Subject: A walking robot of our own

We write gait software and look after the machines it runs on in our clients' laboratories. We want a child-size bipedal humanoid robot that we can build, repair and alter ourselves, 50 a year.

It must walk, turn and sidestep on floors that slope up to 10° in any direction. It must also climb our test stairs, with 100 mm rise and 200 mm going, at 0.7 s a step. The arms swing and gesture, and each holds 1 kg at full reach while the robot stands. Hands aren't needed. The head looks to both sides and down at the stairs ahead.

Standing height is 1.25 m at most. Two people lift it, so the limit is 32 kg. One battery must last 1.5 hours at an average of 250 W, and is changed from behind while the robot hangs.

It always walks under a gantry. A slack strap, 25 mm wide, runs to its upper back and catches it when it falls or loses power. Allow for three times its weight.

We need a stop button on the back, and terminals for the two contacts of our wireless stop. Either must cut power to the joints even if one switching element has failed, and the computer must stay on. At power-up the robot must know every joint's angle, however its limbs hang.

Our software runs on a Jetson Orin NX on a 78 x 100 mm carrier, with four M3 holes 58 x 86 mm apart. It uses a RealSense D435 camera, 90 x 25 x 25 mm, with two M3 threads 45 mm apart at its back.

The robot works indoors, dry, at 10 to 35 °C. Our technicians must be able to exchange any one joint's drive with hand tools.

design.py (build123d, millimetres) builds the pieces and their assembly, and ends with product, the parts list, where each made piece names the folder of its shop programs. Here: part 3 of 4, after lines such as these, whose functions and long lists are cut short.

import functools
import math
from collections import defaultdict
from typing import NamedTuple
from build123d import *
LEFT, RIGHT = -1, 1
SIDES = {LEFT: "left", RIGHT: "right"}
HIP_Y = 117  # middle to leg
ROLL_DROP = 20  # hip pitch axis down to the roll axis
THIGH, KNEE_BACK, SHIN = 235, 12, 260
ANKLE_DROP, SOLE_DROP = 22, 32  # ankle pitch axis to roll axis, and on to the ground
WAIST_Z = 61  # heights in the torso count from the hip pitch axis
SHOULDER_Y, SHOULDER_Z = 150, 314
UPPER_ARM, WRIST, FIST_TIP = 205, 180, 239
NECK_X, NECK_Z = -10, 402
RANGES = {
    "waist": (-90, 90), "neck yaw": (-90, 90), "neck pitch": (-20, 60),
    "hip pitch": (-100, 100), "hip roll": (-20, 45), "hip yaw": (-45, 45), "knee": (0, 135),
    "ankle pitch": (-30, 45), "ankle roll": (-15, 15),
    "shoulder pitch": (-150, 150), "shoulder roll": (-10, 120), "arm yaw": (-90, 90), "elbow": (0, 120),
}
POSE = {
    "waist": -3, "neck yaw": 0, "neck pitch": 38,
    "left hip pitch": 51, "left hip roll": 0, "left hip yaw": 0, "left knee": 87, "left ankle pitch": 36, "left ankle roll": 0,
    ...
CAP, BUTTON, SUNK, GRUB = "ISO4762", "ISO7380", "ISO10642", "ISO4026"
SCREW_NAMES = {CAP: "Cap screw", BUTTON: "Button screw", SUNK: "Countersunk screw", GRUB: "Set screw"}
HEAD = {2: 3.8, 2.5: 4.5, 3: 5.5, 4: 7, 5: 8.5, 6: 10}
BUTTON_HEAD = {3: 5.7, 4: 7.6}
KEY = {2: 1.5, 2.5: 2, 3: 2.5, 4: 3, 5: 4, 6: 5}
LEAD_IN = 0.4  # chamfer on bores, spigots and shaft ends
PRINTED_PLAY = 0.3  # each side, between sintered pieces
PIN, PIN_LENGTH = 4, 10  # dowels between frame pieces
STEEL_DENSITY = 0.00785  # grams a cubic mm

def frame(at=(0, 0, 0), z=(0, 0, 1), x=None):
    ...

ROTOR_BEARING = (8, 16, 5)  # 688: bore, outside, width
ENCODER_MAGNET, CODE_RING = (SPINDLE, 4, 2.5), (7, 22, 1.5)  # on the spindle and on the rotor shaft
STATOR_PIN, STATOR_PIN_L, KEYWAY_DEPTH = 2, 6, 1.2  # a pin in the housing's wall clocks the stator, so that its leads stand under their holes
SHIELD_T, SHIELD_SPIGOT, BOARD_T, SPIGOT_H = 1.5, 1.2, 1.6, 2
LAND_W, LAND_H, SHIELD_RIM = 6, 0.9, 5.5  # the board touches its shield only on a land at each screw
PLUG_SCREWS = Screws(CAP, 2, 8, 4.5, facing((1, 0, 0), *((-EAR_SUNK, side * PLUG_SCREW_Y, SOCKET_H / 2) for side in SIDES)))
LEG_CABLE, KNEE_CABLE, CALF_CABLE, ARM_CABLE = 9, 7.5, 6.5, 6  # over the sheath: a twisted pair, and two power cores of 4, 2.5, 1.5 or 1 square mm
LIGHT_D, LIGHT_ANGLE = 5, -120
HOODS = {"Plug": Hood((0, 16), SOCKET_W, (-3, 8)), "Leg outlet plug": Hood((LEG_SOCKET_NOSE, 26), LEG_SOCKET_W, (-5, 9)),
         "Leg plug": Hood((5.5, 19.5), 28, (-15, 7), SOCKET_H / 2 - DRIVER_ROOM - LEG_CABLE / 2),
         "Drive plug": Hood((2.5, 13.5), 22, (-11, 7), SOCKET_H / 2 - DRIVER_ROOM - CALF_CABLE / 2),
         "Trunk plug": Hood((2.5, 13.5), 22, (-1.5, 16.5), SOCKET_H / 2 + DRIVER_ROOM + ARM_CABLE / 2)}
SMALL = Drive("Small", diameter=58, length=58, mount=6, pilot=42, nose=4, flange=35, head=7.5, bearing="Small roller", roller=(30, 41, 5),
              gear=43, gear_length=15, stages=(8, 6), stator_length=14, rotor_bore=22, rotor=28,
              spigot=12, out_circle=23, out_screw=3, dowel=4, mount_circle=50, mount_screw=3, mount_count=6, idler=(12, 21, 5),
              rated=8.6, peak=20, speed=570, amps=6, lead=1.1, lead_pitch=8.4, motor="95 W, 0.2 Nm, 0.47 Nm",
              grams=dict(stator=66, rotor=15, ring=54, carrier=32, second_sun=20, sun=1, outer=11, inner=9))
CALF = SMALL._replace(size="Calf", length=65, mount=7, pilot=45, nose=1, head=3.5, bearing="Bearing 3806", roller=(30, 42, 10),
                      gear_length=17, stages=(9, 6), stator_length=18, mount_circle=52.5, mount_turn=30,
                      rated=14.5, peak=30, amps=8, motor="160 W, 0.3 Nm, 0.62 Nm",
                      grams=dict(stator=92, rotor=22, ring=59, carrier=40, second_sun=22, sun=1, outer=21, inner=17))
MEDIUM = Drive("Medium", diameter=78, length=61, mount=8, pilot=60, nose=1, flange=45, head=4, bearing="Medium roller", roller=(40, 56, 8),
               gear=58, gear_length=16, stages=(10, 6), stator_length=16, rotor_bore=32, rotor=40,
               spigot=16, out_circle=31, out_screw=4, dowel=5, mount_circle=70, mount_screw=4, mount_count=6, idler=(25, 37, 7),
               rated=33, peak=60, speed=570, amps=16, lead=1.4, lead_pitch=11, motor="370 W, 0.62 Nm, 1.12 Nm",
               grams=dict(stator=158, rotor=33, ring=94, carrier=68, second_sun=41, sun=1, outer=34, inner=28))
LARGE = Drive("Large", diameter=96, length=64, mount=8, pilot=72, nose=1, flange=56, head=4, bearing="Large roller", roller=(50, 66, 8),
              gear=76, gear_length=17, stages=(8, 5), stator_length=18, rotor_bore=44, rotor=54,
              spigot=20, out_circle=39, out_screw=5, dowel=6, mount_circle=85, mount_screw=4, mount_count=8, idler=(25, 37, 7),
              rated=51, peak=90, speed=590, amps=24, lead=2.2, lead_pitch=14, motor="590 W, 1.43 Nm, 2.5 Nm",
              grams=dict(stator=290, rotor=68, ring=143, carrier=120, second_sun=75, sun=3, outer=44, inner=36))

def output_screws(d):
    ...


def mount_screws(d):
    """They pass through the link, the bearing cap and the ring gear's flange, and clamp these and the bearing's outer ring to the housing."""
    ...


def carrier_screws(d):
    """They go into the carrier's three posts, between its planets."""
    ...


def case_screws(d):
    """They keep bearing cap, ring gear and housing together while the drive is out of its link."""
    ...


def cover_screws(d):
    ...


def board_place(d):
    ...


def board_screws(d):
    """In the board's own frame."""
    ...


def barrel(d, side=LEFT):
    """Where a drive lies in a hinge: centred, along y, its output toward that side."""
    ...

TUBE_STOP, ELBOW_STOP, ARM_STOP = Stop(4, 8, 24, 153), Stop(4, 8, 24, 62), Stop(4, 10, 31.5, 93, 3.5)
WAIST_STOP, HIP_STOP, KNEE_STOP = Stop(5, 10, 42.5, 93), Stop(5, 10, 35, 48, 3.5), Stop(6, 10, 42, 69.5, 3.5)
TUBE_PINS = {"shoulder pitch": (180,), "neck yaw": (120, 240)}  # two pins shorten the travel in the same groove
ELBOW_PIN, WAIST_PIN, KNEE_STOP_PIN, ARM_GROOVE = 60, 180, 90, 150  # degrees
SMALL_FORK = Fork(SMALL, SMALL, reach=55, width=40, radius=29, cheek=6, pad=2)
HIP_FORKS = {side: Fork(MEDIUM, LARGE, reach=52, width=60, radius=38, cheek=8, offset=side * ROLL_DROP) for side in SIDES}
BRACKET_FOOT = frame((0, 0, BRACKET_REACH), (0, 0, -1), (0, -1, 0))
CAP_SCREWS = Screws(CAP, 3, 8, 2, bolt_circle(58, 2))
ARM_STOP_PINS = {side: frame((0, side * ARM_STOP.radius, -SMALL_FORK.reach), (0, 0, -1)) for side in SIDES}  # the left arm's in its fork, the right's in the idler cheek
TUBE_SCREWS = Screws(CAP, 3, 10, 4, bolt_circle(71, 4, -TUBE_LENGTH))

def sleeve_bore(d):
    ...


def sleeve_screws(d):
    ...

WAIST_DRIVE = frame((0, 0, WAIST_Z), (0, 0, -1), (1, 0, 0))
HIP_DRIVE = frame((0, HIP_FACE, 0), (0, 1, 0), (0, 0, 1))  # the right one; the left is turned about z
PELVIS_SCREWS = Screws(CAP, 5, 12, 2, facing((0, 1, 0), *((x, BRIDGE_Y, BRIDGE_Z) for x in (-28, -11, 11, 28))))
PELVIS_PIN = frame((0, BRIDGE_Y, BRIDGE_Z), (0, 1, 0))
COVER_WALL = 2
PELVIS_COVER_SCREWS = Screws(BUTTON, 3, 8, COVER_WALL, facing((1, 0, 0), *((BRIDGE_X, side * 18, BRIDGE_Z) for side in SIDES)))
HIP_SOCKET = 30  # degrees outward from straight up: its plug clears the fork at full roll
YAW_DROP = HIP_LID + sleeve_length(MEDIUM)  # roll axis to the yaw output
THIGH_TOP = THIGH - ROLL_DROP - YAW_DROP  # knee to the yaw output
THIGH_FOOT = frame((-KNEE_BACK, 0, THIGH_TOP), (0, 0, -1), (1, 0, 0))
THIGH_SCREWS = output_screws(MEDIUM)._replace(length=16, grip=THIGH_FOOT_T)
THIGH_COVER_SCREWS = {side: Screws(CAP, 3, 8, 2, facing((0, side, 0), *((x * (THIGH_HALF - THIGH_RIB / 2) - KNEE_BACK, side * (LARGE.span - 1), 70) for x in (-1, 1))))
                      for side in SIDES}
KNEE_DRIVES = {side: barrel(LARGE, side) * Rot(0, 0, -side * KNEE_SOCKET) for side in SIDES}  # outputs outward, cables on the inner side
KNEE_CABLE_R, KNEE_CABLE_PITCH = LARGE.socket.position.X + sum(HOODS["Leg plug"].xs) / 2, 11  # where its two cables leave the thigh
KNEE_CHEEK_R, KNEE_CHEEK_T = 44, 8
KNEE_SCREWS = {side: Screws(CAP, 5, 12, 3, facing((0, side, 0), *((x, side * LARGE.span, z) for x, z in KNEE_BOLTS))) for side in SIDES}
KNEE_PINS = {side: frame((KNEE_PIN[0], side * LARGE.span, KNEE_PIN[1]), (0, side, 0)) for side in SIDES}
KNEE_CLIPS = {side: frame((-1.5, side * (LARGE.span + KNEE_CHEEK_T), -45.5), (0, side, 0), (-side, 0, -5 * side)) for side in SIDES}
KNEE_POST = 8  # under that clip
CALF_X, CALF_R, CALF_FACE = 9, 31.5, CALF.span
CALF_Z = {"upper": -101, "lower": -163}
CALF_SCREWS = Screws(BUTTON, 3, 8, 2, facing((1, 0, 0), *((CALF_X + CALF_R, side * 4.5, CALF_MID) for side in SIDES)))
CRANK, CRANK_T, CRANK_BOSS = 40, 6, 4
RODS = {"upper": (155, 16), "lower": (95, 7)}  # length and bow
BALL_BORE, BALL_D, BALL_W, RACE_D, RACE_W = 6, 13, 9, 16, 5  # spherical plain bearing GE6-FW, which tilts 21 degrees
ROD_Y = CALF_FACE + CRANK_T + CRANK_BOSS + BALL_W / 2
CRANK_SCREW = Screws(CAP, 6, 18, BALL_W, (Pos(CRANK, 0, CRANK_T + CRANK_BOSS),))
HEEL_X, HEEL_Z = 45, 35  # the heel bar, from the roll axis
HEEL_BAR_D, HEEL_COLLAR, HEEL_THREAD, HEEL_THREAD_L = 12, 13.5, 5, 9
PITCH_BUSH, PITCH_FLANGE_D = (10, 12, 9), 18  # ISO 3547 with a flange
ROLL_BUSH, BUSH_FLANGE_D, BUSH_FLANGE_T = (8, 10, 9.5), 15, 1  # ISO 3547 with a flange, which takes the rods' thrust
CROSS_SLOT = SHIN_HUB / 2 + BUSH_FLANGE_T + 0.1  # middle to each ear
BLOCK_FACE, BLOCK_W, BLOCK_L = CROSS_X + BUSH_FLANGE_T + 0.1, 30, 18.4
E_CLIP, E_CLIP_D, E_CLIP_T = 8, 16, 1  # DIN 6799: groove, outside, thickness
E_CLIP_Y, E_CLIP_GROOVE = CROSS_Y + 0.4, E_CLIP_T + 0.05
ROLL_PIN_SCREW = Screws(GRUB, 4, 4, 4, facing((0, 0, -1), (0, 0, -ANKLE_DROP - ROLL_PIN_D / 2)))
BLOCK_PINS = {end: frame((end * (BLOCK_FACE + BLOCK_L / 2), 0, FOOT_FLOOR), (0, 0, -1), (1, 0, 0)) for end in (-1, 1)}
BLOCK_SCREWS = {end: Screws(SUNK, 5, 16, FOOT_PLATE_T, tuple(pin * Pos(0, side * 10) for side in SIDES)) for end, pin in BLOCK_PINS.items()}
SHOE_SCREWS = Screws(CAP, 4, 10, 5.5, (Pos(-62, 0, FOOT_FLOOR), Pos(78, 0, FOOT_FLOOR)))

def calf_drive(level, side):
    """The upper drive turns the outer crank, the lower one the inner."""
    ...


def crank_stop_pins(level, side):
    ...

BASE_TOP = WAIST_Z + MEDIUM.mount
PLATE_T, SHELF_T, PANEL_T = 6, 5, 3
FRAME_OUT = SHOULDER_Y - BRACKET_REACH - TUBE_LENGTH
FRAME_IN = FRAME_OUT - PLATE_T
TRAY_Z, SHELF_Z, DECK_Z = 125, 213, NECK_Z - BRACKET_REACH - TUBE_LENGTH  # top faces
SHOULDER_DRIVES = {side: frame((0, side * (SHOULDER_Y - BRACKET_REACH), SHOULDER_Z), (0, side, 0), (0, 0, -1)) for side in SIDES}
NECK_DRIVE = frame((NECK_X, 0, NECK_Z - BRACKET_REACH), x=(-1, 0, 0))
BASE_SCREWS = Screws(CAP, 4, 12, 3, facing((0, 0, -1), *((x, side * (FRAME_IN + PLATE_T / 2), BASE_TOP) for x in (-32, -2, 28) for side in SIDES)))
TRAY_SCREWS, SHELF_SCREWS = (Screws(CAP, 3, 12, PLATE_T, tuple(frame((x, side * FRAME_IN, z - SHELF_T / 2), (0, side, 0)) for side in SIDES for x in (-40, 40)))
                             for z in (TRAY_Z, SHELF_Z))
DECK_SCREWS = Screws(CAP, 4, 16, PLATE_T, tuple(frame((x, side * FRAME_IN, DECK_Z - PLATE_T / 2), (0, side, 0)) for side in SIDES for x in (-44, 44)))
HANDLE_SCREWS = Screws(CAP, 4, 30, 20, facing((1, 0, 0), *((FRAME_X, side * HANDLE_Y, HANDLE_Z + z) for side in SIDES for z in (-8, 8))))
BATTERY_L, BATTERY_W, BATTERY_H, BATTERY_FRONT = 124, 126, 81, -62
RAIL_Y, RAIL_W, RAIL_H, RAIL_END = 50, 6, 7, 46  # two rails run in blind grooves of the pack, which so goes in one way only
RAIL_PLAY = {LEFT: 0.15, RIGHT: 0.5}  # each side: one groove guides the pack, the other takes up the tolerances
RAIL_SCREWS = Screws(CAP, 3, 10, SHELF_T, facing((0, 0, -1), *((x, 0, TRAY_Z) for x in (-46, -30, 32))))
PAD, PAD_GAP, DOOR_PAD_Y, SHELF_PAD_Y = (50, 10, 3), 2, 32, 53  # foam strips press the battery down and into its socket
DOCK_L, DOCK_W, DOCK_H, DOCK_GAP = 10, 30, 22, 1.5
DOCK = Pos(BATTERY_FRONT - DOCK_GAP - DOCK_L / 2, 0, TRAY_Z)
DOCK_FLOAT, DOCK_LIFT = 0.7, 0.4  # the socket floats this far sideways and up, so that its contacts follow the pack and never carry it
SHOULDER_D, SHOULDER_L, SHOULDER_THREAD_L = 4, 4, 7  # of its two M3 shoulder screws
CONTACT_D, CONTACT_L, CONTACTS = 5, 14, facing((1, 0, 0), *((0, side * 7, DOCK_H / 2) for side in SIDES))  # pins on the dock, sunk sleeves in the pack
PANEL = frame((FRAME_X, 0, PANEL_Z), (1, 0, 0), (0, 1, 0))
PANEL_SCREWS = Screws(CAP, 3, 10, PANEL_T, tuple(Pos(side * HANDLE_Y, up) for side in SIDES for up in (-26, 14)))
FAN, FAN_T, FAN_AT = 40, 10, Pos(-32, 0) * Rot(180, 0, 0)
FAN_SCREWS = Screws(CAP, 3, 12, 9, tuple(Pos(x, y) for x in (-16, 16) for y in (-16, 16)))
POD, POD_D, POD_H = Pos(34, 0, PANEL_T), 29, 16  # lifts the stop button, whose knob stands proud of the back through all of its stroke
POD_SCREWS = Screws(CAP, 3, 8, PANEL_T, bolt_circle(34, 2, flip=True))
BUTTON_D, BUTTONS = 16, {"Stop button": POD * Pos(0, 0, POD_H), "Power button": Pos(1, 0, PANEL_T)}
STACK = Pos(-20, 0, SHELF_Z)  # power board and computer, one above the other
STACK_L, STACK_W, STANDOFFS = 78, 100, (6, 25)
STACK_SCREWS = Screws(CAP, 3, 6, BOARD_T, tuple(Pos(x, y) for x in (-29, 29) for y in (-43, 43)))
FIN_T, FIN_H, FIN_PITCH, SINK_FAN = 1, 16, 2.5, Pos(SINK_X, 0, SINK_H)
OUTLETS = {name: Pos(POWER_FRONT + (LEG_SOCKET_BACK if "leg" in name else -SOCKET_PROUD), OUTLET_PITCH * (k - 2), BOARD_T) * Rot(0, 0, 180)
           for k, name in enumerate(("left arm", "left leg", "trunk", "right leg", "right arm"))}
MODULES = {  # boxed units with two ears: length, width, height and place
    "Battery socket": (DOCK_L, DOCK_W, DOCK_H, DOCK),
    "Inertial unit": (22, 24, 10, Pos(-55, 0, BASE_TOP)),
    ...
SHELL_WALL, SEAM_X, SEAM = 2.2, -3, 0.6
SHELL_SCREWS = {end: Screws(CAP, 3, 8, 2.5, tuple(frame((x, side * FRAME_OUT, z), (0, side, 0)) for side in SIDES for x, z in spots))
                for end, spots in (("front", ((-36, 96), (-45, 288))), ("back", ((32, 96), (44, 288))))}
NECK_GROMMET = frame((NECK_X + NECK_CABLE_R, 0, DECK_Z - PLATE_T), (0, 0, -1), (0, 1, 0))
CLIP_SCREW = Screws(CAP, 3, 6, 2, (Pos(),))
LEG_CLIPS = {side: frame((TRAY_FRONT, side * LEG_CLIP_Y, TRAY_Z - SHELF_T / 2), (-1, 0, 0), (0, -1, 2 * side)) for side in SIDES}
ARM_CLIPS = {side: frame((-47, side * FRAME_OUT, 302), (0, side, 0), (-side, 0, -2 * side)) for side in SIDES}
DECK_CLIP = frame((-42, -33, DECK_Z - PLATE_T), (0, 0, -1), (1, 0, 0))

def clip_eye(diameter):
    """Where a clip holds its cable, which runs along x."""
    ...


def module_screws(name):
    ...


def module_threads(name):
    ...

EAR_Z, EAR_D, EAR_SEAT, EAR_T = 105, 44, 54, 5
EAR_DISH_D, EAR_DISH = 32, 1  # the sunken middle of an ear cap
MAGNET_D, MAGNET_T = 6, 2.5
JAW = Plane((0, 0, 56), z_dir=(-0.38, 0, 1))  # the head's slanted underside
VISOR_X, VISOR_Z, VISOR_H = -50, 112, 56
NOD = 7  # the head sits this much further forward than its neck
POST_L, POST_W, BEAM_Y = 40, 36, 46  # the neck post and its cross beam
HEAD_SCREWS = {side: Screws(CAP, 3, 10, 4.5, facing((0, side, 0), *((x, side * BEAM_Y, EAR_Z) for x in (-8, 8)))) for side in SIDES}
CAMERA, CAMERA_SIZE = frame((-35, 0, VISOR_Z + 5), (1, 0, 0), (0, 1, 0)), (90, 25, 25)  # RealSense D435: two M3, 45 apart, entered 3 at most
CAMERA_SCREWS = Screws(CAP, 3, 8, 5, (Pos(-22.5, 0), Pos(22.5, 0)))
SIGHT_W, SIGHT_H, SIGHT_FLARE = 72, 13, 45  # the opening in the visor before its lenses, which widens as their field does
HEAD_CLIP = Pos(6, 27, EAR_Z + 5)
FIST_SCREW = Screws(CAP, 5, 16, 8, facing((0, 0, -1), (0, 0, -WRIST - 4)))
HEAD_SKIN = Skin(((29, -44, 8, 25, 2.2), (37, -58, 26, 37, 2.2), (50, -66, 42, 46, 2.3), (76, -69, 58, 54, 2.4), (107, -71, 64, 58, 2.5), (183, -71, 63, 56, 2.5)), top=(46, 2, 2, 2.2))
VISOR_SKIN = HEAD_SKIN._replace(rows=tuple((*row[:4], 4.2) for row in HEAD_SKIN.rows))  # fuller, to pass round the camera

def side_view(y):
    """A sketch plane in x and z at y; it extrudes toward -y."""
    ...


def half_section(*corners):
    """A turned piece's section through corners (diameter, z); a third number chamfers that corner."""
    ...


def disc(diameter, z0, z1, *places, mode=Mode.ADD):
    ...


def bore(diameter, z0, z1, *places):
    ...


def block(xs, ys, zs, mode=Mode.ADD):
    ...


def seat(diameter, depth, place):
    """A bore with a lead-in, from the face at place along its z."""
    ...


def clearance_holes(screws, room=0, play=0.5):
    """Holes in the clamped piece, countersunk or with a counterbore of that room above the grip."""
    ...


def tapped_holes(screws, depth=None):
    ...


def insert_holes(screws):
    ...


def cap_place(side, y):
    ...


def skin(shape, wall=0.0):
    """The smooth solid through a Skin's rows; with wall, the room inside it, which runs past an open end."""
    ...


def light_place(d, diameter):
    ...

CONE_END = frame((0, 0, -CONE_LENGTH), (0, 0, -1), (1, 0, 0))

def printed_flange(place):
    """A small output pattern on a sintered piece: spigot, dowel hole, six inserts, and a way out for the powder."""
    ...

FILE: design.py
def make_battery():
    with BuildPart() as battery:
        with BuildSketch():
            RectangleRounded(BATTERY_L, BATTERY_W, 10, align=(Align.MIN, Align.CENTER))
        extrude(amount=BATTERY_H)
        fillet(battery.edges().group_by(Axis.Z)[-1], 4)
        block((BATTERY_L - 16, BATTERY_L), (-24, 24), (24, 46), Mode.SUBTRACT)  # finger grip
        block((BATTERY_L - 16, BATTERY_L - 3), (-24, 24), (46, 60), Mode.SUBTRACT)  # behind its lip
        with BuildSketch():
            for side, play in RAIL_PLAY.items():
                with Locations((0, side * RAIL_Y)):
                    Rectangle(2 * (RAIL_END + 2 - BATTERY_FRONT), RAIL_W + 2 * play)
                    Polygon((0, -RAIL_W / 2 - 2), (15, 0), (0, RAIL_W / 2 + 2), align=None)  # lead-in
        extrude(amount=RAIL_H + 0.5, mode=Mode.SUBTRACT)
        for contact in CONTACTS:
            seat(CONTACT_D, CONTACT_L, contact)
    return battery.part

def make_module(name):
    length, width, height, _ = MODULES[name]
    with BuildPart() as module:
        with BuildSketch():
            RectangleRounded(length, width, 2)
        extrude(amount=height)
        with BuildSketch():
            SlotOverall(width + 16, 9, rotation=90)
        extrude(amount=module_screws(name).grip)
        clearance_holes(module_screws(name))
    return module.part


def make_battery_socket():
    with BuildPart() as socket:
        with BuildSketch():
            SlotOverall(DOCK_W + 20, DOCK_L - 1, rotation=90)
            with Locations(*module_screws("Battery socket").seats):
                SlotOverall(SHOULDER_D + 2 * DOCK_FLOAT, SHOULDER_D + 0.2, rotation=90, mode=Mode.SUBTRACT)
        extrude(amount=SHOULDER_L - DOCK_LIFT)
        with BuildSketch():
            RectangleRounded(DOCK_L, DOCK_W - 2 * DOCK_FLOAT, 2)
        extrude(amount=DOCK_H)
        disc(CONTACT_D, 0, DOCK_L / 2 + CONTACT_L, *CONTACTS)
        fillet(socket.edges().group_by(Axis.X)[-1], 1.5)
    return socket.part


def make_fan():
    with BuildPart() as fan:
        with BuildSketch():
            RectangleRounded(FAN, FAN, 3)
            Circle(FAN / 2 - 1.5, mode=Mode.SUBTRACT)
            Circle(9)
            with PolarLocations(13.5, 7):
                Rectangle(11, 2, rotation=15)
        extrude(amount=FAN_T)
        clearance_holes(FAN_SCREWS, 2)
    return fan.part


def make_button(knob, height):
    with BuildPart() as button:
        revolve(half_section((0, height), (knob, height, height / 5), (knob, height / 2), (BUTTON_D + 2, height / 2), (BUTTON_D + 2, 0),
                             (BUTTON_D, 0), (BUTTON_D, -14), (BUTTON_D - 2, -14), (BUTTON_D - 2, -22), (0, -22)), Axis.Z)
    return button.part


def make_panel_nut():
    with BuildPart() as nut:
        with BuildSketch():
            RegularPolygon(9.5, 6, major_radius=False)
            Circle(BUTTON_D / 2, mode=Mode.SUBTRACT)
        extrude(amount=3)
    return nut.part


def make_standoff(length):
    with BuildPart() as standoff:
        with BuildSketch():
            RegularPolygon(2.75, 6, major_radius=False)
        extrude(amount=length)
        disc(3, 0, -5)
        bore(3, length, length - 5.2)
    return standoff.part


# ---------------------------------------------------------------- head

NECK_FORK = Rot(0, 180 + NOD, 0)
NECK_FOOT = NECK_FORK * SMALL_FORK.foot


def make_neck_post():
    """Stands on the neck's fork, inside the head; it carries the camera and, by its beam, both halves of the head."""
    foot, face = SMALL_FORK.reach, CAMERA.position.X
    with BuildPart() as post:
        for level in (Rot(0, NOD, 0) * Pos(0, 0, foot), Pos(0, 0, EAR_Z + 5)):
            with BuildSketch(level):
                RectangleRounded(POST_L, POST_W, 6)
        loft()
        block((-14, 14), (-BEAM_Y, BEAM_Y), (EAR_Z - 5, EAR_Z + 5))
        block((face, face + CAMERA_SCREWS.grip), (-30, 30), (EAR_Z - 5, CAMERA.position.Z + 8))
        block((face, 0), (-12, 12), (EAR_Z - 5, EAR_Z + 5))
        block((-10, 15), (-13, 13), (foot + 12, EAR_Z + 5), Mode.SUBTRACT)
        printed_flange(NECK_FOOT)
        clearance_holes(CAMERA_SCREWS.on(CAMERA))
        for screws in (*HEAD_SCREWS.values(), CLIP_SCREW.on(HEAD_CLIP)):
            insert_holes(screws)
    return post.part


def visor_window(more):
    with BuildSketch(Plane.YZ.offset(VISOR_X + max(more, 0))) as window:
        with Locations((0, VISOR_Z)):
            RectangleRounded(100 + 2 * more, VISOR_H + 2 * more, 20 + more)
    return window.sketch


def camera_outline(more):
    with BuildSketch(CAMERA) as outline:
        SlotOverall(CAMERA_SIZE[0] + 2 * more, CAMERA_SIZE[1] + 2 * more)
    return outline.sketch


def make_head_half(side):
    ear = frame((0, 0, EAR_Z), (0, 1, 0))
    with BuildPart() as room:
        add(skin(HEAD_SKIN, COVER_WALL))
        split(bisect_by=JAW.offset(COVER_WALL))
        extrude(visor_window(COVER_WALL), -40, mode=Mode.SUBTRACT)
        bore(EAR_D + 5, BEAM_Y, 70, ear)
    with BuildPart() as half:
        add(skin(HEAD_SKIN))
        split(bisect_by=JAW)
        add(room.part, mode=Mode.SUBTRACT)
        split(bisect_by=side_view(SEAM / 2), keep=Keep.BOTTOM)
        extrude(visor_window(0), -40, mode=Mode.SUBTRACT)
        extrude(camera_outline(0.5), -CAMERA_SIZE[2], mode=Mode.SUBTRACT)
        block((-17, 33), (0, SMALL.span + SMALL_FORK.cheek + 3.5), (0, 75), Mode.SUBTRACT)  # neck and cable
        bore(EAR_D + 2 * PRINTED_PLAY, EAR_SEAT, 70, ear)
        bore(MAGNET_D + PRINTED_PLAY, EAR_SEAT - MAGNET_T, EAR_SEAT, ear)
        clearance_holes(HEAD_SCREWS[RIGHT], 10, 1)
        if side == LEFT:
            mirror(about=Plane.XZ, mode=Mode.REPLACE)
    return half.part


def make_visor():
    """An opaque bezel. The camera looks out through its flared opening, with nothing before lenses and projector."""
    def sight(more):
        with BuildSketch(CAMERA * Pos(0, 0, -CAMERA_SIZE[2]) * Rot(180, 0, 0)) as opening:
            SlotOverall(SIGHT_W + 2 * more, SIGHT_H + 2 * more)
        return opening.sketch

    with BuildPart() as room:
        add(skin(VISOR_SKIN, COVER_WALL))
        extrude(visor_window(-PRINTED_PLAY - COVER_WALL), -40, mode=Mode.INTERSECT)
        extrude(sight(3), 20, taper=-SIGHT_FLARE, mode=Mode.SUBTRACT)
    with BuildPart() as visor:
        add(skin(VISOR_SKIN))
        extrude(visor_window(-PRINTED_PLAY), -40, mode=Mode.INTERSECT)
        add(room.part, mode=Mode.SUBTRACT)
        extrude(sight(0), 20, taper=-SIGHT_FLARE, mode=Mode.SUBTRACT)
        extrude(camera_outline(PRINTED_PLAY), -CAMERA_SIZE[2] - PRINTED_PLAY, mode=Mode.SUBTRACT)
    return visor.part


def make_ear_cap():
    """It hides the head's screws, and a pair of magnets holds it."""
    with BuildPart() as cap:
        disc(EAR_D, 0, EAR_T)
        fillet(cap.edges().sort_by(Axis.Z)[-1], 2.5)
        with Locations((0, 0, EAR_T - EAR_DISH / 2)):
            Cone(EAR_DISH_D / 2 - EAR_DISH, EAR_DISH_D / 2, EAR_DISH, mode=Mode.SUBTRACT)
        bore(MAGNET_D + PRINTED_PLAY, 0, MAGNET_T)
    return cap.part


def make_camera():
    width, height, depth = CAMERA_SIZE
    with BuildPart() as camera:
        with BuildSketch():
            SlotOverall(width, height)
        extrude(amount=-depth)
        bore(9, 1 - depth, -depth, *[Pos(x, 0) for x in (-29, -14, 8, 29)])  # lenses
        tapped_holes(CAMERA_SCREWS)
    return camera.part


# ---------------------------------------------------------------- standard parts

def make_screw(standard, d, length):
    dome = BUTTON_HEAD.get(d, 0)
    head = {CAP: [(0, d), (HEAD[d], d, d / 10), (HEAD[d], 0), (d, 0)],
            BUTTON: [(0, 0.55 * d), (dome / 2, 0.55 * d), (0.9 * dome, 0.25 * d), (dome, 0.08 * d), (dome, 0), (d, 0)],
            SUNK: [(0, 0), (2.24 * d, 0), (d, -0.62 * d)],
            GRUB: [(0, 0), (d, 0)]}[standard]
    with BuildPart() as screw:
        revolve(half_section(*head, (d, -length, d / 8), (0, -length)), Axis.Z)
        with BuildSketch(Plane.XY.offset(head[0][1])):
            RegularPolygon({CAP: KEY[d] / 2, GRUB: d / 4}.get(standard, 0.32 * d), 6, major_radius=False)
        extrude(amount=-0.4 * d, mode=Mode.SUBTRACT)
    return screw.part


def make_shoulder_screw():
    top, end = SHOULDER_L + 3, -SHOULDER_THREAD_L
    with BuildPart() as screw:
        revolve(half_section((0, top), (HEAD[SHOULDER_D], top, 0.3), (HEAD[SHOULDER_D], SHOULDER_L), (SHOULDER_D, SHOULDER_L), (SHOULDER_D, 0),
                             (3, 0), (3, end, LEAD_IN), (0, end)), Axis.Z)
        with BuildSketch(Plane.XY.offset(top)):
            RegularPolygon(1, 6, major_radius=False)
        extrude(amount=-1.5, mode=Mode.SUBTRACT)
    return screw.part


def make_lock_nut():
    with BuildPart() as nut:
        with BuildSketch():
            RegularPolygon(4, 6, major_radius=False)
        extrude(amount=4.7)
        disc(7.5, 0, 6.2)
        bore(HEEL_THREAD, 0, 6.2)
    return nut.part


def make_e_clip():
    with BuildPart() as clip:
        with BuildSketch():
            Circle(E_CLIP_D / 2)
            Circle(E_CLIP / 2, mode=Mode.SUBTRACT)
            Rectangle(E_CLIP_D, 0.85 * E_CLIP, align=(Align.MIN, Align.CENTER), mode=Mode.SUBTRACT)
        extrude(amount=E_CLIP_T)
    return clip.part


def make_insert(d, length):
    with BuildPart() as insert:
        disc(d + 1, 0, -length)
        bore(d, 0, -length)
    return insert.part


# ---------------------------------------------------------------- links, and the lists that the product is made from

PLACES, BODIES, STANDARD_PARTS, SOCKETS, MOTORS = defaultdict(list), defaultdict(list, pelvis=[]), {}, {}, {}
JOINS, JOINTS, LOOPS, COUPLES, AXES, CABLES, ORDER = [], [], [], [], [], [], []
ABOVE, BELOW, BEHIND, AHEAD, FROM_LEFT, FROM_RIGHT = (0, 0, 1), (0, 0, -1), (1, 0, 0), (-1, 0, 0), (0, -1, 0), (0, 1, 0)


class Link(NamedTuple):
    """A frame that moves with one body."""
    body: str
    place: Location

    def at(self, place):
        return Link(self.body, self.place * place)

    def point(self, *point):
        return (self.place * Pos(*point)).position

    def way(self, way):
        return self.point(*way) - self.point()


def hinge(parent, body, joint, at, axis):
    """The link that turns on parent, as posed; the joint's range counts from that pose."""
    low, high = RANGES[joint.removeprefix("left ").removeprefix("right ")]
    JOINTS.append({"name": joint, "type": "hinge", "on": parent.body, "moves": body, "at": parent.point(*at), "axis": parent.way(axis),
                   "range": [low - POSE[joint], high - POSE[joint]]})
    return Link(body, parent.place * Location(at, axis, POSE[joint]))


def hip_height(hip, knee):
    thigh, shin = math.radians(hip), math.radians(knee - hip)
    return THIGH * math.cos(thigh) + KNEE_BACK * math.sin(thigh) + SHIN * math.cos(shin) + ANKLE_DROP + SOLE_DROP


def leg_links(side):
    name = SIDES[side]
    fork = hinge(PELVIS, f"{name} hip fork", f"{name} hip pitch", (0, side * HIP_Y, 0), (0, 1, 0))
    hip = hinge(fork, f"{name} hip", f"{name} hip roll", (0, 0, -ROLL_DROP), (side, 0, 0))
    thigh = hinge(hip, f"{name} thigh", f"{name} hip yaw", (0, 0, -YAW_DROP), (0, 0, 1)).at(Pos(KNEE_BACK, 0, -THIGH_TOP))
    shin = hinge(thigh, f"{name} shin", f"{name} knee", (0, 0, 0), (0, -1, 0))
    cross = hinge(shin, f"{name} ankle cross", f"{name} ankle pitch", (0, 0, -SHIN), (0, 1, 0))
    return fork, hip, thigh, shin, cross, hinge(cross, f"{name} foot", f"{name} ankle roll", (0, 0, -ANKLE_DROP), (side, 0, 0))


def arm_links(side):
    name = SIDES[side]
    shoulder = hinge(TORSO, f"{name} shoulder", f"{name} shoulder pitch", (0, side * SHOULDER_Y, SHOULDER_Z), (0, 1, 0))
    fork = hinge(shoulder, f"{name} shoulder fork", f"{name} shoulder roll", (0, 0, 0), (side, 0, 0))
    upper = hinge(fork, f"{name} upper arm", f"{name} arm yaw", (0, 0, -SMALL_FORK.reach), (0, 0, 1))
    return shoulder, fork, upper, hinge(upper, f"{name} forearm", f"{name} elbow", (0, 0, SMALL_FORK.reach - UPPER_ARM), (0, 1, 0))


STANCE = hip_height(POSE["left hip pitch"], POSE["left knee"])
PELVIS = Link("pelvis", Pos(0, 0, STANCE))
TORSO = hinge(PELVIS, "torso", "waist", (0, 0, WAIST_Z), (0, 0, 1)).at(Pos(0, 0, -WAIST_Z))
NECK = hinge(TORSO, "neck", "neck yaw", (NECK_X, 0, NECK_Z), (0, 0, 1))
SKULL = hinge(NECK, "head", "neck pitch", (0, 0, 0), (0, -1, 0)).at(Rot(0, -NOD, 0))
LEGS = {side: leg_links(side) for side in SIDES}
ARMS = {side: arm_links(side) for side in SIDES}


def new_copy(link, piece, **joins):
    """joins: how it is joined, and to which copy."""
    PLACES[piece].append(link.place)
    name = f"{piece}-{len(PLACES[piece])}"
    BODIES[link.body].append(name)
    JOINS.extend([name, other, how] for how, other in joins.items())
    return name


def step(steps, names, link, way, travel=80):
    steps.append({"put": list(names), "from": link.way(way), "travel": travel})


def put(steps, link, piece, way=ABOVE, travel=80, **joins):
    name = new_copy(link, piece, **joins)
    step(steps, [name], link, way, travel)
    return name


def put_group(steps, name, group, link, way, travel=80):
    steps.append({"group": name, "steps": group})
    step(steps, [f"@{name}"], link, way, travel)


def put_screws(steps, link, screws):
    # Screws in metal go in with medium threadlocker, but for the battery door's; it is not listed as a join
    size = f"M{screws.d}x{screws.length}"
    piece, by_way = f"{SCREW_NAMES[screws.standard]} {size}", defaultdict(list)
    STANDARD_PARTS[piece] = {"bought": f"{screws.standard} {size}", "finish": "blackened steel"}
    for head in (link.at(seat * Pos(0, 0, screws.grip)) for seat in screws.seats):
        by_way[tuple(round(v, 3) for v in head.way(ABOVE))].append(head)
    for heads in by_way.values():
        step(steps, [new_copy(head, piece) for head in heads], heads[0], ABOVE, screws.length + 30)


def put_inserts(steps, link, screws, host):
    length = {3: 6, 5: 8}[screws.d]
    STANDARD_PARTS[f"Insert M{screws.d}"] = {"bought": f"INSERT M{screws.d}x{length}"}
    step(steps, [new_copy(link.at(seat), f"Insert M{screws.d}", press=host) for seat in screws.seats], link.at(screws.seats[0]), ABOVE, 20)


def put_dowel(steps, face, host, diameter=PIN, join="press", length=PIN_LENGTH, proud=4, hardened=True):
    piece = f"Dowel {diameter}" if length == PIN_LENGTH else f"Short dowel {diameter}"
    if hardened:  # every size that also serves as an end stop
        grams = round(STEEL_DENSITY * math.pi * diameter**2 / 4 * length, 1)
        STANDARD_PARTS[piece] = {"bought": f"hardened and ground dowel pin ISO 8734 {diameter} m6 x {length}",
                                 "material": "bearing steel 100Cr6", "finish": "steel", "grams": grams}
    else:
        STANDARD_PARTS[piece] = {"bought": f"ISO2338 {diameter}x{length}"}
    return put(steps, face.at(Pos(0, 0, proud - length)), piece, travel=20, **{join: host})


def put_stop_pin(steps, stop, face, host):
    return put_dowel(steps, face, host, stop.pin, length=stop.length, proud=stop.depth + 0.5)


def put_bearing(steps, kind, outer, inner, way, housing=None, shaft=None):
    """Both rings, each on its own link; returns them for the fits that are made later."""
    # A bearing's bore is up to 0.01 under size, so a journal of the nominal size grips it
    rings = [new_copy(link, f"{kind} {ring} ring", **({"press": host} if host else {})) for link, ring, host in ((outer, "outer", housing), (inner, "inner", shaft))]
    step(steps, rings, outer, way)
    return rings


def plug_of(name):
    if name in OUTLETS:
        return "Leg outlet plug" if "leg" in name else "Plug"
    if name.endswith(tuple(TUBE_PINS)):
        return "Trunk plug"
    return "Leg plug" if "hip" in name or "knee" in name else "Drive plug"


def put_plug(steps, name):
    socket, copy = SOCKETS[name]
    if name in OUTLETS:
        put(steps, socket, plug_of(name), (1, 0, 0), 15, press=copy)
    else:
        put(steps, socket, plug_of(name), (1, 0, 0), 15)
        put_screws(steps, socket, PLUG_SCREWS)


def lead(name, way=(1, 0, 0), aside=0):
    """Where a cable leaves the plug of that name: straight back, or at right angles."""
    hood = HOODS[plug_of(name)]
    x = hood.xs[1] if way[0] else hood.xs[1] - 7 if name in OUTLETS else sum(hood.xs) / 2
    z = hood.sides if way[1] else hood.zs[way[2] > 0] if way[2] else sum(hood.zs) / 2
    return SOCKETS[name][0], (x, way[1] * hood.width / 2 + aside, z), way


def cable(diameter, start, *bends, end):
    """start and end: link, point and the way out of the terminal; bends: link, point and, in a clip, the way through it."""
    points = [link.point(*point) for link, point, *_ in (start, *bends, end)]
    ways = [link.way(*held) if held else ((b - a).normalized() + (c - b).normalized()).normalized()
            for (link, _, *held), a, b, c in zip(bends, points, points[1:], points[2:])]
    ways = [start[0].way(start[2]), *ways, -end[0].way(end[2])]
    CABLES.append({"d": diameter, "finish": "black rubber", "through": [[stop[0].body, p, w] for stop, p, w in zip((start, *bends, end), points, ways)]})


# ---------------------------------------------------------------- putting it together

def put_drive(steps, joint, d, case, output, idler=False, sense=1, plugged=False):
    """Builds the drive of that joint aside and screws it to its link. case, output: the drive's frame on the two links.
    sense is -1 where the housing rides on the link that moves; plugged: it goes in with its plug screwed on."""
    size, kin, group = d.size, d.kin.size, []
    rotor, stage = (Link(f"{joint} {name}", case.place) for name in ("rotor", "second sun"))
    back_end = case.at(Pos(0, 0, d.kin.back - d.back))
    cap = put(group, case, f"{size} bearing cap")
    roller = Pos(0, 0, -d.gear_front)
    _, roller_inner = put_bearing(group, d.bearing, case.at(roller), output.at(roller), BELOW, cap)
    flange = put(group, output, f"{size} flange", press=roller_inner)
    ring, carrier, second_sun = (new_copy(link, f"{size} {name}") for link, name in ((case, "ring gear"), (output, "carrier"), (stage, "second sun")))
    step(group, [ring, carrier, second_sun], case, BELOW)
    put_screws(group, output, carrier_screws(d))
    housing = put(group, case, f"{size} housing", BELOW)
    put_screws(group, case, case_screws(d))
    put_dowel(group, case.at(d.stator_pin), housing, STATOR_PIN, length=STATOR_PIN_L, proud=STATOR_PIN_L - 1, hardened=False)
    stator = put(group, case, f"{size} stator", BELOW, glue=housing)

    # Bearings and sun are pressed onto the shaft on the bench. The finished rotor then slides in by hand, and is turned until its sun finds the planets
    shaft = put(bench := [], rotor, f"{size} rotor shaft")
    front_outer, rear_outer = (put_bearing(bench, "Bearing 688", case.at(Pos(0, 0, -depth)), rotor.at(Pos(0, 0, -depth)), way, shaft=shaft)[0]
                               for depth, way in ((d.tip + ROTOR_BEARING[2], ABOVE), (d.back - 1, BELOW)))
    sun = put(bench, rotor, f"{size} sun", press=shaft)
    magnets = put(bench, rotor, f"{size} rotor", BELOW, glue=shaft)
    put_group(group, f"{joint} rotor", bench, case, BELOW)
    JOINS.append([front_outer, ring, "glue"])
    shield = put(group, back_end, f"{kin} shield", BELOW, glue=rear_outer)
    put(group, rotor.at(Pos(0, 0, -d.back - 0.4 - CODE_RING[2])), "Code ring", BELOW, glue=shaft)
    spindle = put(group, output.at(Pos(0, 0, -d.spindle_end)), f"Spindle {d.spindle:g}", BELOW, glue=flange)
    put(group, output.at(Pos(0, 0, -d.spindle_end)), "Encoder magnet", BELOW, glue=spindle)
    on_board = case.at(board_place(d))
    put(group, on_board.at(Pos(0, 0, -LAND_H)), f"{kin} thermal pad", travel=20, glue=shield)
    board = put(group, on_board, f"{kin} driver board")
    socket = on_board.at(d.socket)
    SOCKETS[joint] = socket, put(group, socket, "Socket", solder=board)
    put_screws(group, on_board, board_screws(d))
    cover = put(group, back_end, f"{kin} idler cover" if idler else f"{kin} cover", BELOW)
    put_screws(group, case, cover_screws(d))
    put(group, case.at(light_place(d, d.stator)), "Light pipe", glue=cover)
    put_dowel(group, output.at(Pos(d.out_circle / 2, 0)), flange, d.dowel)
    if plugged:
        put_plug(group, joint)
    put_group(steps, f"{joint} drive", group, case, BELOW)
    put_screws(steps, case, mount_screws(d))

    axis = next(j["axis"] for j in JOINTS if j["name"] == joint)
    for link, drive, ratio, pair in ((stage, joint, sense * d.stages[1], [second_sun, carrier]), (rotor, stage.body, d.stages[0], [sun, second_sun])):
        JOINTS.append({"name": link.body, "type": "hinge", "on": case.body, "moves": link.body, "at": case.point(0, 0, -d.gear_back), "axis": axis})
        COUPLES.append({"follows": link.body, "drive": drive, "ratio": ratio, "between": pair, "unit": True})
    MOTORS[joint] = [stator, magnets]
    if joint in POSE:
        AXES.append({"joint": joint, "by": MOTORS[joint], "rated": d.rated, "peak": d.peak, "speed": d.speed, "brake": False})
    for hole in d.leads:  # the thermistor's two fine wires run beside the middle lead; not drawn
        cable(d.lead + 0.6, (case.at(hole), (0, 0, 1.5 - d.back), BELOW), end=(case.at(hole), (0, 0, -d.board), ABOVE))


def put_idler(steps, name, piece, d, cheek, drive, side=RIGHT):
    """Bonds the bearing into an idler cheek and slides both onto the drive's journal."""
    group, ring = [], frame((0, side * d.span, 0), (0, side, 0))
    host = put(group, cheek, piece)
    kind = "Bearing 6801" if d is SMALL else "Bearing 6805"
    outer, _ = put_bearing(group, kind, cheek.at(ring), drive.at(ring), BELOW)
    JOINS.append([outer, host, "glue"])
    if name == "right shoulder roll":
        put_stop_pin(group, ARM_STOP, cheek.at(ARM_STOP_PINS[RIGHT]), host)
    put_group(steps, f"{name} idler", group, cheek, (0, side, 0), 30)


def put_caps(steps, link, y):
    for side in SIDES:
        cap = link.at(cap_place(side, y))
        put(steps, cap, "Joint cap", travel=20)
        put_screws(steps, cap, CAP_SCREWS)


def put_small_hinge(steps, joint, bracket, fork, socket_angle, beyond, side=RIGHT):
    """Bracket, drive, fork and idler cheek; beyond: the steps that build what stands on the fork's foot."""
    host = put(steps, bracket, "Bracket", BELOW)
    put_screws(steps, bracket.at(BRACKET_FOOT), output_screws(SMALL))
    if "elbow" in joint:
        put_stop_pin(steps, ELBOW_STOP, bracket.at(barrel(SMALL) * ELBOW_STOP.pin_place(side * ELBOW_PIN)), host)
    put_drive(steps, joint, SMALL, bracket.at(barrel(SMALL) * Rot(0, 0, socket_angle)), fork.at(barrel(SMALL)), idler=True)
    put_plug(steps, joint)
    host = put(group := [], fork, "Fork")
    if joint == "left shoulder roll":
        put_stop_pin(group, ARM_STOP, fork.at(ARM_STOP_PINS[LEFT]), host)
    put_group(beyond, f"{joint} fork", group, fork, ABOVE)
    put_screws(beyond, fork.at(SMALL_FORK.foot), output_screws(SMALL))
    put_group(steps, f"beyond the {joint}", beyond, fork, FROM_LEFT)
    put_screws(steps, fork.at(barrel(SMALL)), output_screws(SMALL))
    put_dowel(steps, fork.at(SMALL_FORK.pin), host)
    put_idler(steps, joint, "Idler cheek", SMALL, fork, bracket)
    put_screws(steps, fork, SMALL_FORK.screws)


def put_tube_drive(steps, joint, place, output, tube_turn=0, socket_turn=0):
    group, tube = [], TORSO.at(place * Rot(0, 0, tube_turn))
    host = put(group, tube, "Drive tube")
    for angle in TUBE_PINS[joint.removeprefix("left ").removeprefix("right ")]:
        put_stop_pin(group, TUBE_STOP, tube.at(TUBE_STOP.pin_place(angle)), host)
    put_drive(group, joint, SMALL, TORSO.at(place * Rot(0, 0, socket_turn)), output)
    put_group(steps, f"{joint} tube", group, tube, ABOVE)
    put_screws(steps, tube, TUBE_SCREWS)
    put_plug(steps, joint)
    return host


def put_module(steps, name):
    module = TORSO.at(MODULES[name][3])
    put(steps, module, name, travel=40)
    put_screws(steps, module, module_screws(name))


def put_clip(steps, link, diameter):
    put(steps, link, f"Cable clip {diameter}", travel=20)
    put_screws(steps, link, CLIP_SCREW)


def knee_clip(side):
    """It stands on a post, so that its cable runs flat over the knee's inner cap."""
    return LEGS[side][3].at(KNEE_CLIPS[-side] * Pos(0, 0, KNEE_POST))


def across_shoulder(side):
    """A hinge's frame at the shoulder or the hip: its axis along x, its z toward that side."""
    return frame(z=(0, side, 0), x=(0, 0, side))


def build_frame(steps):
    plate = put(steps, TORSO, "Base plate")
    put(steps, TORSO.at(Pos(0, 0, BASE_TOP)), "Waist grommet", glue=plate)
    put_stop_pin(steps, WAIST_STOP, TORSO.at(WAIST_DRIVE * WAIST_STOP.pin_place(WAIST_PIN)), plate)
    put_drive(steps, "waist", MEDIUM, TORSO.at(WAIST_DRIVE), PELVIS.at(WAIST_DRIVE), sense=-1)
    put_plug(steps, "waist")
    put_module(steps, "Inertial unit")
    for side, name in SIDES.items():
        put(group := [], TORSO.at(Pos(0, min(side, 0) * (FRAME_IN + FRAME_OUT))), "Side plate")
        put_clip(group, TORSO.at(ARM_CLIPS[side]), ARM_CABLE)
        put_group(steps, f"{name} side plate", group, TORSO, ABOVE)
    put_screws(steps, TORSO, BASE_SCREWS)
    put(group := [], TORSO, "Battery tray")
    for rail in (TORSO.at(Pos(0, side * RAIL_Y)) for side in SIDES):
        put(group, rail, "Battery rail")
        put_screws(group, rail, RAIL_SCREWS)
    for clip in LEG_CLIPS.values():
        put_clip(group, TORSO.at(clip), LEG_CABLE)
    put_group(steps, "tray", group, TORSO, ABOVE, 250)
    put_screws(steps, TORSO, TRAY_SCREWS)
    put(steps, TORSO.at(DOCK), "Battery socket", travel=40)
    step(steps, [new_copy(TORSO.at(seat), "Shoulder screw") for seat in module_threads("Battery socket").seats], TORSO, ABOVE, 40)
    shelf = put(steps, TORSO, "Shelf", BEHIND, 150)
    put_screws(steps, TORSO, SHELF_SCREWS)
    for side in SIDES:
        put(steps, TORSO.at(frame((0, side * SHELF_PAD_Y, SHELF_Z - SHELF_T), BELOW, BEHIND)), "Battery pad", travel=20, glue=shelf)
    level = TORSO.at(STACK)
    for length, piece in zip(STANDOFFS, ("Power board", "Computer")):
        step(steps, [new_copy(level.at(seat), f"Standoff {length}") for seat in STACK_SCREWS.seats], level, ABOVE)
        level = level.at(Pos(0, 0, length))
        board = put(steps, level, piece, travel=150)
        for name, outlet in OUTLETS.items() if piece == "Power board" else ():
            SOCKETS[name] = level.at(outlet), put(steps, level.at(outlet), "Leg socket" if "leg" in name else "Socket", solder=board)
            put_plug(steps, name)
        level = level.at(Pos(0, 0, BOARD_T))
    computer = level.at(Pos(0, 0, -BOARD_T))
    put_screws(steps, computer, STACK_SCREWS)
    put(steps, computer.at(SINK_FAN), "Fan")
    put_screws(steps, computer.at(SINK_FAN), FAN_SCREWS)
    deck = put(group := [], TORSO, "Deck")
    put(group, TORSO.at(NECK_GROMMET), "Grommet", glue=deck)
    put_clip(group, TORSO.at(DECK_CLIP), 3)
    put_group(steps, "deck", group, TORSO, ABOVE)
    put_screws(steps, TORSO, DECK_SCREWS)
    tube = put_tube_drive(steps, "neck yaw", NECK_DRIVE, NECK.at(Rot(0, 180, 0) * BRACKET_FOOT))
    put(steps, TORSO.at(NECK_DRIVE), "Neck collar", glue=tube)
    for side, name in SIDES.items():  # their plugs point ahead and down, where a straight driver reaches the screws
        put_tube_drive(steps, f"{name} shoulder pitch", SHOULDER_DRIVES[side], ARMS[side][0].at(across_shoulder(-side) * BRACKET_FOOT), 90 - 90 * side, 60 * side)
    for name in ("CAN interface", "Radio receiver", "Brake resistor"):
        put_module(steps, name)

    group, panel = [], TORSO.at(PANEL)
    put(group, panel, "Rear panel")
    put(group, panel.at(FAN_AT), "Fan")
    put_screws(group, panel.at(FAN_AT), FAN_SCREWS)
    host = put(pod := [], panel.at(POD), "Button pod")
    put_inserts(pod, panel.at(POD), POD_SCREWS, host)
    for onto, (name, place) in zip((pod, group), BUTTONS.items()):
        put(onto, panel.at(place), name)
        put(onto, panel.at(place * Pos(0, 0, -PANEL_T) * Rot(180, 0, 0)), "Panel nut")
    put_group(group, "stop button", pod, panel, ABOVE)
    put_screws(group, panel.at(POD), POD_SCREWS)
    put_group(steps, "rear panel", group, panel, ABOVE)
    put_screws(steps, panel, PANEL_SCREWS)


def close_torso(steps):
    put(steps, TORSO, "Chest shell", AHEAD, 120)
    put(steps, TORSO, "Back shell", BEHIND, 120)
    for screws in SHELL_SCREWS.values():
        put_screws(steps, TORSO, screws)
    put(steps, TORSO, "Handle", BEHIND)
    put_screws(steps, TORSO, HANDLE_SCREWS)


def build_pelvis(steps):
    bridge = put(steps, PELVIS, "Pelvis bridge", BELOW)
    put_screws(steps, PELVIS.at(WAIST_DRIVE), output_screws(MEDIUM))
    for side, name in SIDES.items():
        group, cheek = [], PELVIS.at(Rot(0, 0, 90 - 90 * side))
        put_dowel(steps, cheek.at(PELVIS_PIN), bridge)
        put(group, cheek, "Pelvis cheek")
        output = LEGS[side][0].at(Pos(0, 0, -ROLL_DROP) * across_shoulder(side) * HIP_FORKS[side].foot)
        put_drive(group, f"{name} hip pitch", LARGE, cheek.at(HIP_DRIVE * Rot(0, 0, 90 * side)), output)
        put_group(steps, f"{name} half of the pelvis", group, cheek, FROM_RIGHT)
        put_screws(steps, cheek, PELVIS_SCREWS)
    for piece, cover in (("Rear pelvis cover", PELVIS), ("Front pelvis cover", PELVIS.at(Rot(0, 0, 180)))):
        put(steps, cover, piece, BEHIND)
        put_screws(steps, cover, PELVIS_COVER_SCREWS)
    for name in SIDES.values():
        put_plug(steps, f"{name} hip pitch")

def build_foot(steps, name, cross, foot):
    host = put(steps, cross, "Ankle cross")
    for side in SIDES:  # pressed outward from the slot
        bush = new_copy(cross.at(frame((0, side * (CROSS_SLOT - BUSH_FLANGE_T), 0), (0, side, 0))), "Pitch bush", press=host)
        steps.append({"put": [bush], "path": [cross.way((0, -side * PITCH_BUSH[2], 0)), cross.way((0, 0, 40))]})
    put(steps, cross.at(frame((0, 0, -ANKLE_DROP), BEHIND)), "Ankle roll pin")
    put_screws(steps, cross, ROLL_PIN_SCREW)
    for end, piece in ((-1, "Toe block"), (1, "Heel block")):
        group, bush = [], frame((end * (BLOCK_FACE - BUSH_FLANGE_T), 0, 0), (end, 0, 0))
        bearing_block = put(group, foot, piece)
        put(group, foot.at(bush), "Roll bush", BELOW, press=bearing_block)
        put_dowel(group, foot.at(BLOCK_PINS[end]), bearing_block)
        put_group(steps, f"{name} {piece.lower()}", group, foot, (end, 0, 0))
    plate = put(steps, foot, "Foot plate", BELOW)
    for screws in BLOCK_SCREWS.values():
        put_screws(steps, foot, screws)
    put(steps, foot, "Sole", BELOW, glue=plate)
    put(steps, foot, "Shoe")
    put_screws(steps, foot, SHOE_SCREWS)
    put(steps, foot.at(frame((HEEL_X, 0, HEEL_Z), (0, 1, 0))), "Heel bar", press=bearing_block)


def put_ankle_linkage(steps, side, level, shin, foot):
    """One drive of the calf, its crank, which points forward, and its rod to one end of the heel bar.
    Returns the steps for crank and rod, which wait until both drives are in."""
    name, case = f"{SIDES[side]} {level}", shin.at(calf_drive(level, side))
    out, length, height = side if level == "upper" else -side, RODS[level][0], ROD_Y - CALF_FACE
    bar = foot.at(frame((HEEL_X, 0, HEEL_Z), (0, out, 0)))
    heel = bar.at(Pos(0, 0, ROD_Y))
    x, y, z = (case.place.inverse() * heel.place).position
    opening = math.acos((CRANK ** 2 + x * x + y * y + (z - height) ** 2 - length ** 2) / (2 * CRANK * math.hypot(x, y)))
    crank = Link(f"{name} crank", case.place * Rot(0, 0, math.degrees(math.atan2(y, x) + out * opening)))
    pin = crank.at(Pos(CRANK, 0, height))
    along = (heel.point() - pin.point()).normalized()
    rod = Link(f"{name} rod", frame(pin.point(), along.cross(shin.way(FROM_RIGHT)).cross(along), along))
    # The crank swings between its two stop pins and the rod's ends tilt as the ankle leads them; they are given no ranges of their own
    JOINTS.append({"name": crank.body, "type": "hinge", "on": shin.body, "moves": crank.body, "at": case.point(), "axis": case.way(ABOVE)})
    JOINTS.append({"name": rod.body, "type": "ball", "on": crank.body, "moves": rod.body, "at": pin.point(), "axis": pin.way(ABOVE)})
    LOOPS.append({"between": [rod.body, foot.body], "type": "ball", "at": heel.point(), "axis": heel.way(ABOVE)})

    for face in crank_stop_pins(level, side):
        put_dowel(steps, shin.at(face), f"{SIDES[side].title()} shin-1", proud=PIN_LENGTH / 2)
    put_drive(steps, crank.body, CALF, case, crank, plugged=True)
    group, later = [], []
    put(later, crank, "Crank")
    put_screws(later, crank, output_screws(SMALL))
    host = put(group, rod, f"{'Long' if level == 'upper' else 'Short'} rod")
    for eye, ball in ((rod, pin), (rod.at(Pos(length, 0)), heel)):
        step(group, [new_copy(eye, "Rod bearing race", press=host), new_copy(ball, "Rod bearing ball")], eye, ABOVE)
    put_group(later, rod.body, group, heel, ABOVE)
    put_screws(later, crank, CRANK_SCREW)
    put(later, heel.at(Pos(0, 0, BALL_W / 2)), "Lock nut M5", travel=20)
    return later


def build_lower_leg(steps, side):
    name, (*_, shin, cross, foot) = SIDES[side], LEGS[side]
    host = put(steps, shin, f"{name.title()} shin")
    build_foot(group := [], name, cross, foot)
    put_group(steps, f"{name} foot", group, cross, BELOW)
    put(steps, shin.at(frame((0, 0, -SHIN), (0, side, 0))), "Ankle pitch pin", press=host)
    for end in SIDES:
        put(steps, shin.at(frame((0, end * E_CLIP_Y, -SHIN), (0, end, 0), BELOW)), "E-clip 8", AHEAD, 20)
    rods = [put_ankle_linkage(steps, side, level, shin, foot) for level in CALF_Z]
    put(steps, shin, "Calf cover", BEHIND)
    put_screws(steps, shin, CALF_SCREWS)
    steps.extend(rods[0] + rods[1])
    # Both calf drives work both axes: cranks that turn together pitch the foot, cranks that turn oppositely roll it.
    # Torques are the least over the pitch range at no roll, speeds those with the foot square. Each axis names one of its two motors
    for axis, other, level, rated, peak, speed in (("pitch", "roll", "upper", 19.5, 40, 480), ("roll", "pitch", "lower", 12.5, 26, 530)):
        AXES.append({"joint": f"{name} ankle {axis}", "with": f"{name} ankle {other}", "by": MOTORS[f"{name} {level} crank"],
                     "rated": rated, "peak": peak, "speed": speed, "brake": False})


def build_leg(steps, side):
    name, f, (fork, hip, thigh, shin, *_) = SIDES[side], HIP_FORKS[side], LEGS[side]
    fork = fork.at(Pos(0, 0, -ROLL_DROP) * across_shoulder(side))
    housing, sleeve = hip.at(frame(z=BELOW, x=(0, 1, 0))), hip.at(frame((0, 0, -YAW_DROP), BELOW, BEHIND))
    host = put(steps, fork, f"{name.title()} hip fork")
    put_screws(steps, fork.at(f.foot), output_screws(LARGE))

    group, yaw = [], []
    put(group, housing, "Hip housing")
    put_drive(group, f"{name} hip roll", MEDIUM, housing.at(barrel(MEDIUM) * Rot(0, 0, 180 + side * HIP_SOCKET)), fork.at(barrel(MEDIUM)), idler=True, sense=-1)
    put_stop_pin(yaw, HIP_STOP, sleeve.at(HIP_STOP.pin_place(0)), put(yaw, sleeve, "Hip sleeve"))
    put_drive(yaw, f"{name} hip yaw", MEDIUM, sleeve, thigh.at(THIGH_FOOT))
    put_group(group, f"{name} hip sleeve", yaw, sleeve, ABOVE)
    put_screws(group, sleeve, sleeve_screws(MEDIUM))
    put_plug(group, f"{name} hip roll")
    put_plug(group, f"{name} hip yaw")
    put_group(steps, f"{name} hip", group, fork, FROM_RIGHT, 100)
    put_screws(steps, fork.at(barrel(MEDIUM)), output_screws(MEDIUM))
    put_dowel(steps, fork.at(f.pin), host)
    put_idler(steps, f"{name} hip", f"{name.title()} hip cheek", MEDIUM, fork, housing)
    put_screws(steps, fork, f.screws)
    put_caps(steps, fork, MEDIUM.span + f.cheek)

    knee, output = thigh.at(KNEE_DRIVES[side]), shin.at(barrel(LARGE, side))
    channel, outer_cheek, inner_cheek = KNEE_PIECES[side]
    host = put(steps, thigh, channel, BELOW)
    put_screws(steps, thigh.at(THIGH_FOOT), THIGH_SCREWS)
    put_stop_pin(steps, KNEE_STOP, knee.at(KNEE_STOP.pin_place(-side * KNEE_STOP_PIN)), host)
    put_drive(steps, f"{name} knee", LARGE, knee, output, idler=True, plugged=True)
    put(steps, shin, outer_cheek, (0, side, 0), 30)
    put_screws(steps, output, output_screws(LARGE))
    build_lower_leg(group := [], side)
    for pin in KNEE_PINS.values():
        put_dowel(group, shin.at(pin), f"{name.title()} shin-1")
    put_group(steps, f"{name} lower leg", group, shin, (0, -side, 0))
    put_idler(steps, f"{name} knee", inner_cheek, LARGE, shin, thigh, -side)
    for face, half in SIDES.items():
        put_screws(steps, shin, KNEE_SCREWS[face])
        put(steps, thigh, f"Thigh cover {half} half" if face == side else f"{name.title()} inner thigh cover", (0, face, 0), 50)
        put_screws(steps, thigh, THIGH_COVER_SCREWS[face])
    put_caps(steps, shin, LARGE.span + KNEE_CHEEK_T)
    put(steps, shin.at(KNEE_CLIPS[-side]), f"Standoff {KNEE_POST}", travel=20)
    put_clip(steps, knee_clip(side), CALF_CABLE)


def put_printed_flange(steps, face, host):
    put_inserts(steps, face, output_screws(SMALL), host)
    put_dowel(steps, face.at(Pos(SMALL.out_circle / 2, 0)), host, join="glue")


def build_arm(steps, side):
    name, (shoulder, fork, upper, forearm) = SIDES[side], ARMS[side]
    outward = Rot(0, 0, 90 + 90 * side)  # the elbow's output and the arm's light face away from the torso
    fork, sleeve, elbow = fork.at(Rot(0, 0, -90)), upper.at(outward * Rot(0, 0, -90 - LIGHT_ANGLE)), forearm.at(outward)
    cone = upper.at(outward * Rot(0, 0, -90))

    lower, group = [], []
    host = put(lower, elbow, "Forearm")
    put_printed_flange(lower, elbow.at(SMALL_FORK.foot), host)
    put_inserts(lower, forearm, FIST_SCREW, host)
    put(lower, forearm, "Fist", BELOW)
    put_screws(lower, forearm, FIST_SCREW)

    host = put(group, sleeve, "Arm sleeve")
    put_drive(group, f"{name} arm yaw", SMALL, sleeve, fork.at(SMALL_FORK.foot), sense=-1)
    put(group, sleeve.at(light_place(SMALL, sleeve_bore(SMALL))), "Light window", glue=host)
    put_plug(group, f"{name} arm yaw")
    host = put(group, cone, "Arm cone", BELOW)
    put_screws(group, sleeve, sleeve_screws(SMALL))
    put_dowel(group, cone.at(CONE_END * Pos(SMALL.out_circle / 2, 0)), host)
    put_small_hinge(group, f"{name} elbow", upper.at(Pos(0, 0, SMALL_FORK.reach - UPPER_ARM) * outward), elbow, 60 * side, lower, side)
    put_small_hinge(steps, f"{name} shoulder roll", shoulder.at(across_shoulder(-side)), fork, 60 * side, group)


def build_head(steps):
    group = []
    post = put(group, SKULL, "Neck post")
    put_printed_flange(group, SKULL.at(NECK_FOOT), post)
    for screws in (*HEAD_SCREWS.values(), CLIP_SCREW.on(HEAD_CLIP)):
        put_inserts(group, SKULL, screws, post)
    put_clip(group, SKULL.at(HEAD_CLIP), 3)
    put(group, SKULL.at(CAMERA), "Camera", BELOW)
    put_screws(group, SKULL.at(CAMERA), CAMERA_SCREWS)
    put_small_hinge(steps, "neck pitch", NECK.at(Rot(0, 180, 0)), SKULL.at(NECK_FORK), 180, group)
    for side, name in SIDES.items():
        half = put(steps, SKULL, f"Head {name} half", (0, side, 0))
        put_screws(steps, SKULL, HEAD_SCREWS[side])
        group, ear = [], SKULL.at(frame((0, side * EAR_SEAT, EAR_Z), (0, side, 0)))
        keeper = put(steps, ear.at(Pos(0, 0, -MAGNET_T)), "Ear magnet", glue=half)
        cap = put(group, ear, "Ear cap")
        put(group, ear, "Ear magnet", BELOW, glue=cap, magnet=keeper)
        put_group(steps, f"{name} ear", group, ear, ABOVE)
    put(steps, SKULL, "Visor", AHEAD, 30, glue=half)


# ---------------------------------------------------------------- harness

PLUG_LEFT, PLUG_RIGHT, TO_OUTPUT, TO_REAR = (0, 1, 0), (0, -1, 0), (0, 0, -1), (0, 0, 1)  # the ways of angled plugs


def via(link, *points, side=RIGHT):
    """Bends on one link, given as on the right."""
    return [(link, (x, side * y, z)) for x, y, z in points]


def clipped(clip, diameter, sense=1):
    return clip, clip_eye(diameter), (sense, 0, 0)


def wire_leg(side):
    """The loops above the waist, behind the pelvis and beside the knee are what those joints take up at the ends of their ranges.
    That of the hip yaw leaves both its plugs toward the other leg, and so stands beside the calf when the knee is bent."""
    name, (_, hip, thigh, shin, *_), on = SIDES[side], LEGS[side], functools.partial(via, side=side)
    cable(LEG_CABLE, lead(f"{name} leg", BELOW), *on(TORSO, (-81, 12, 166)), clipped(TORSO.at(LEG_CLIPS[side]), LEG_CABLE, -side),
          *on(TORSO, (-62, 44, 91), (-17, 59, 92), (27, 46, 108), (48, 23, 97), (54, 7, 67)), end=lead(f"{name} hip pitch", (0, side, 0)))
    loop = {LEFT: [(62, 55, -15), (58, 76, -100), (57, 115, -111), (56, 149, -74)], RIGHT: [(61, 50, -9), (69, 100, -85), (68, 143, -77), (68, 158, -6)]}[side]
    cable(LEG_CABLE, lead(f"{name} hip pitch", TO_OUTPUT), *on(PELVIS, *loop), end=lead(f"{name} hip roll", TO_REAR))
    cable(LEG_CABLE, lead(f"{name} hip roll", (0, -side, 0)), *on(hip, (23, 58, 2), (42, 50, -53)), end=lead(f"{name} hip yaw", (0, side, 0)))
    cable(KNEE_CABLE, lead(f"{name} hip yaw", (0, -side, 0)), *on(hip, (52, -32, -76)), *on(thigh, (63, -63, 123), (66, -69, 67), (11, -63, 52)),
          end=lead(f"{name} knee", TO_REAR, -side * KNEE_CABLE_PITCH / 2))
    cable(CALF_CABLE, lead(f"{name} knee", TO_REAR, side * KNEE_CABLE_PITCH / 2), *on(thigh, (-19, -55, 43), (-9, -59, 2)),
          *(clipped(knee_clip(side).at(Pos(-side * run, 0)), CALF_CABLE, -side) for run in (0, 11)), *on(shin, (-14, -46, -70)), end=lead(f"{name} upper crank", TO_REAR))
    cable(CALF_CABLE, lead(f"{name} upper crank", (0, side, 0)), *on(shin, (-31, -17, -97), (-28, 10, -130)), end=lead(f"{name} lower crank", (0, side, 0)))
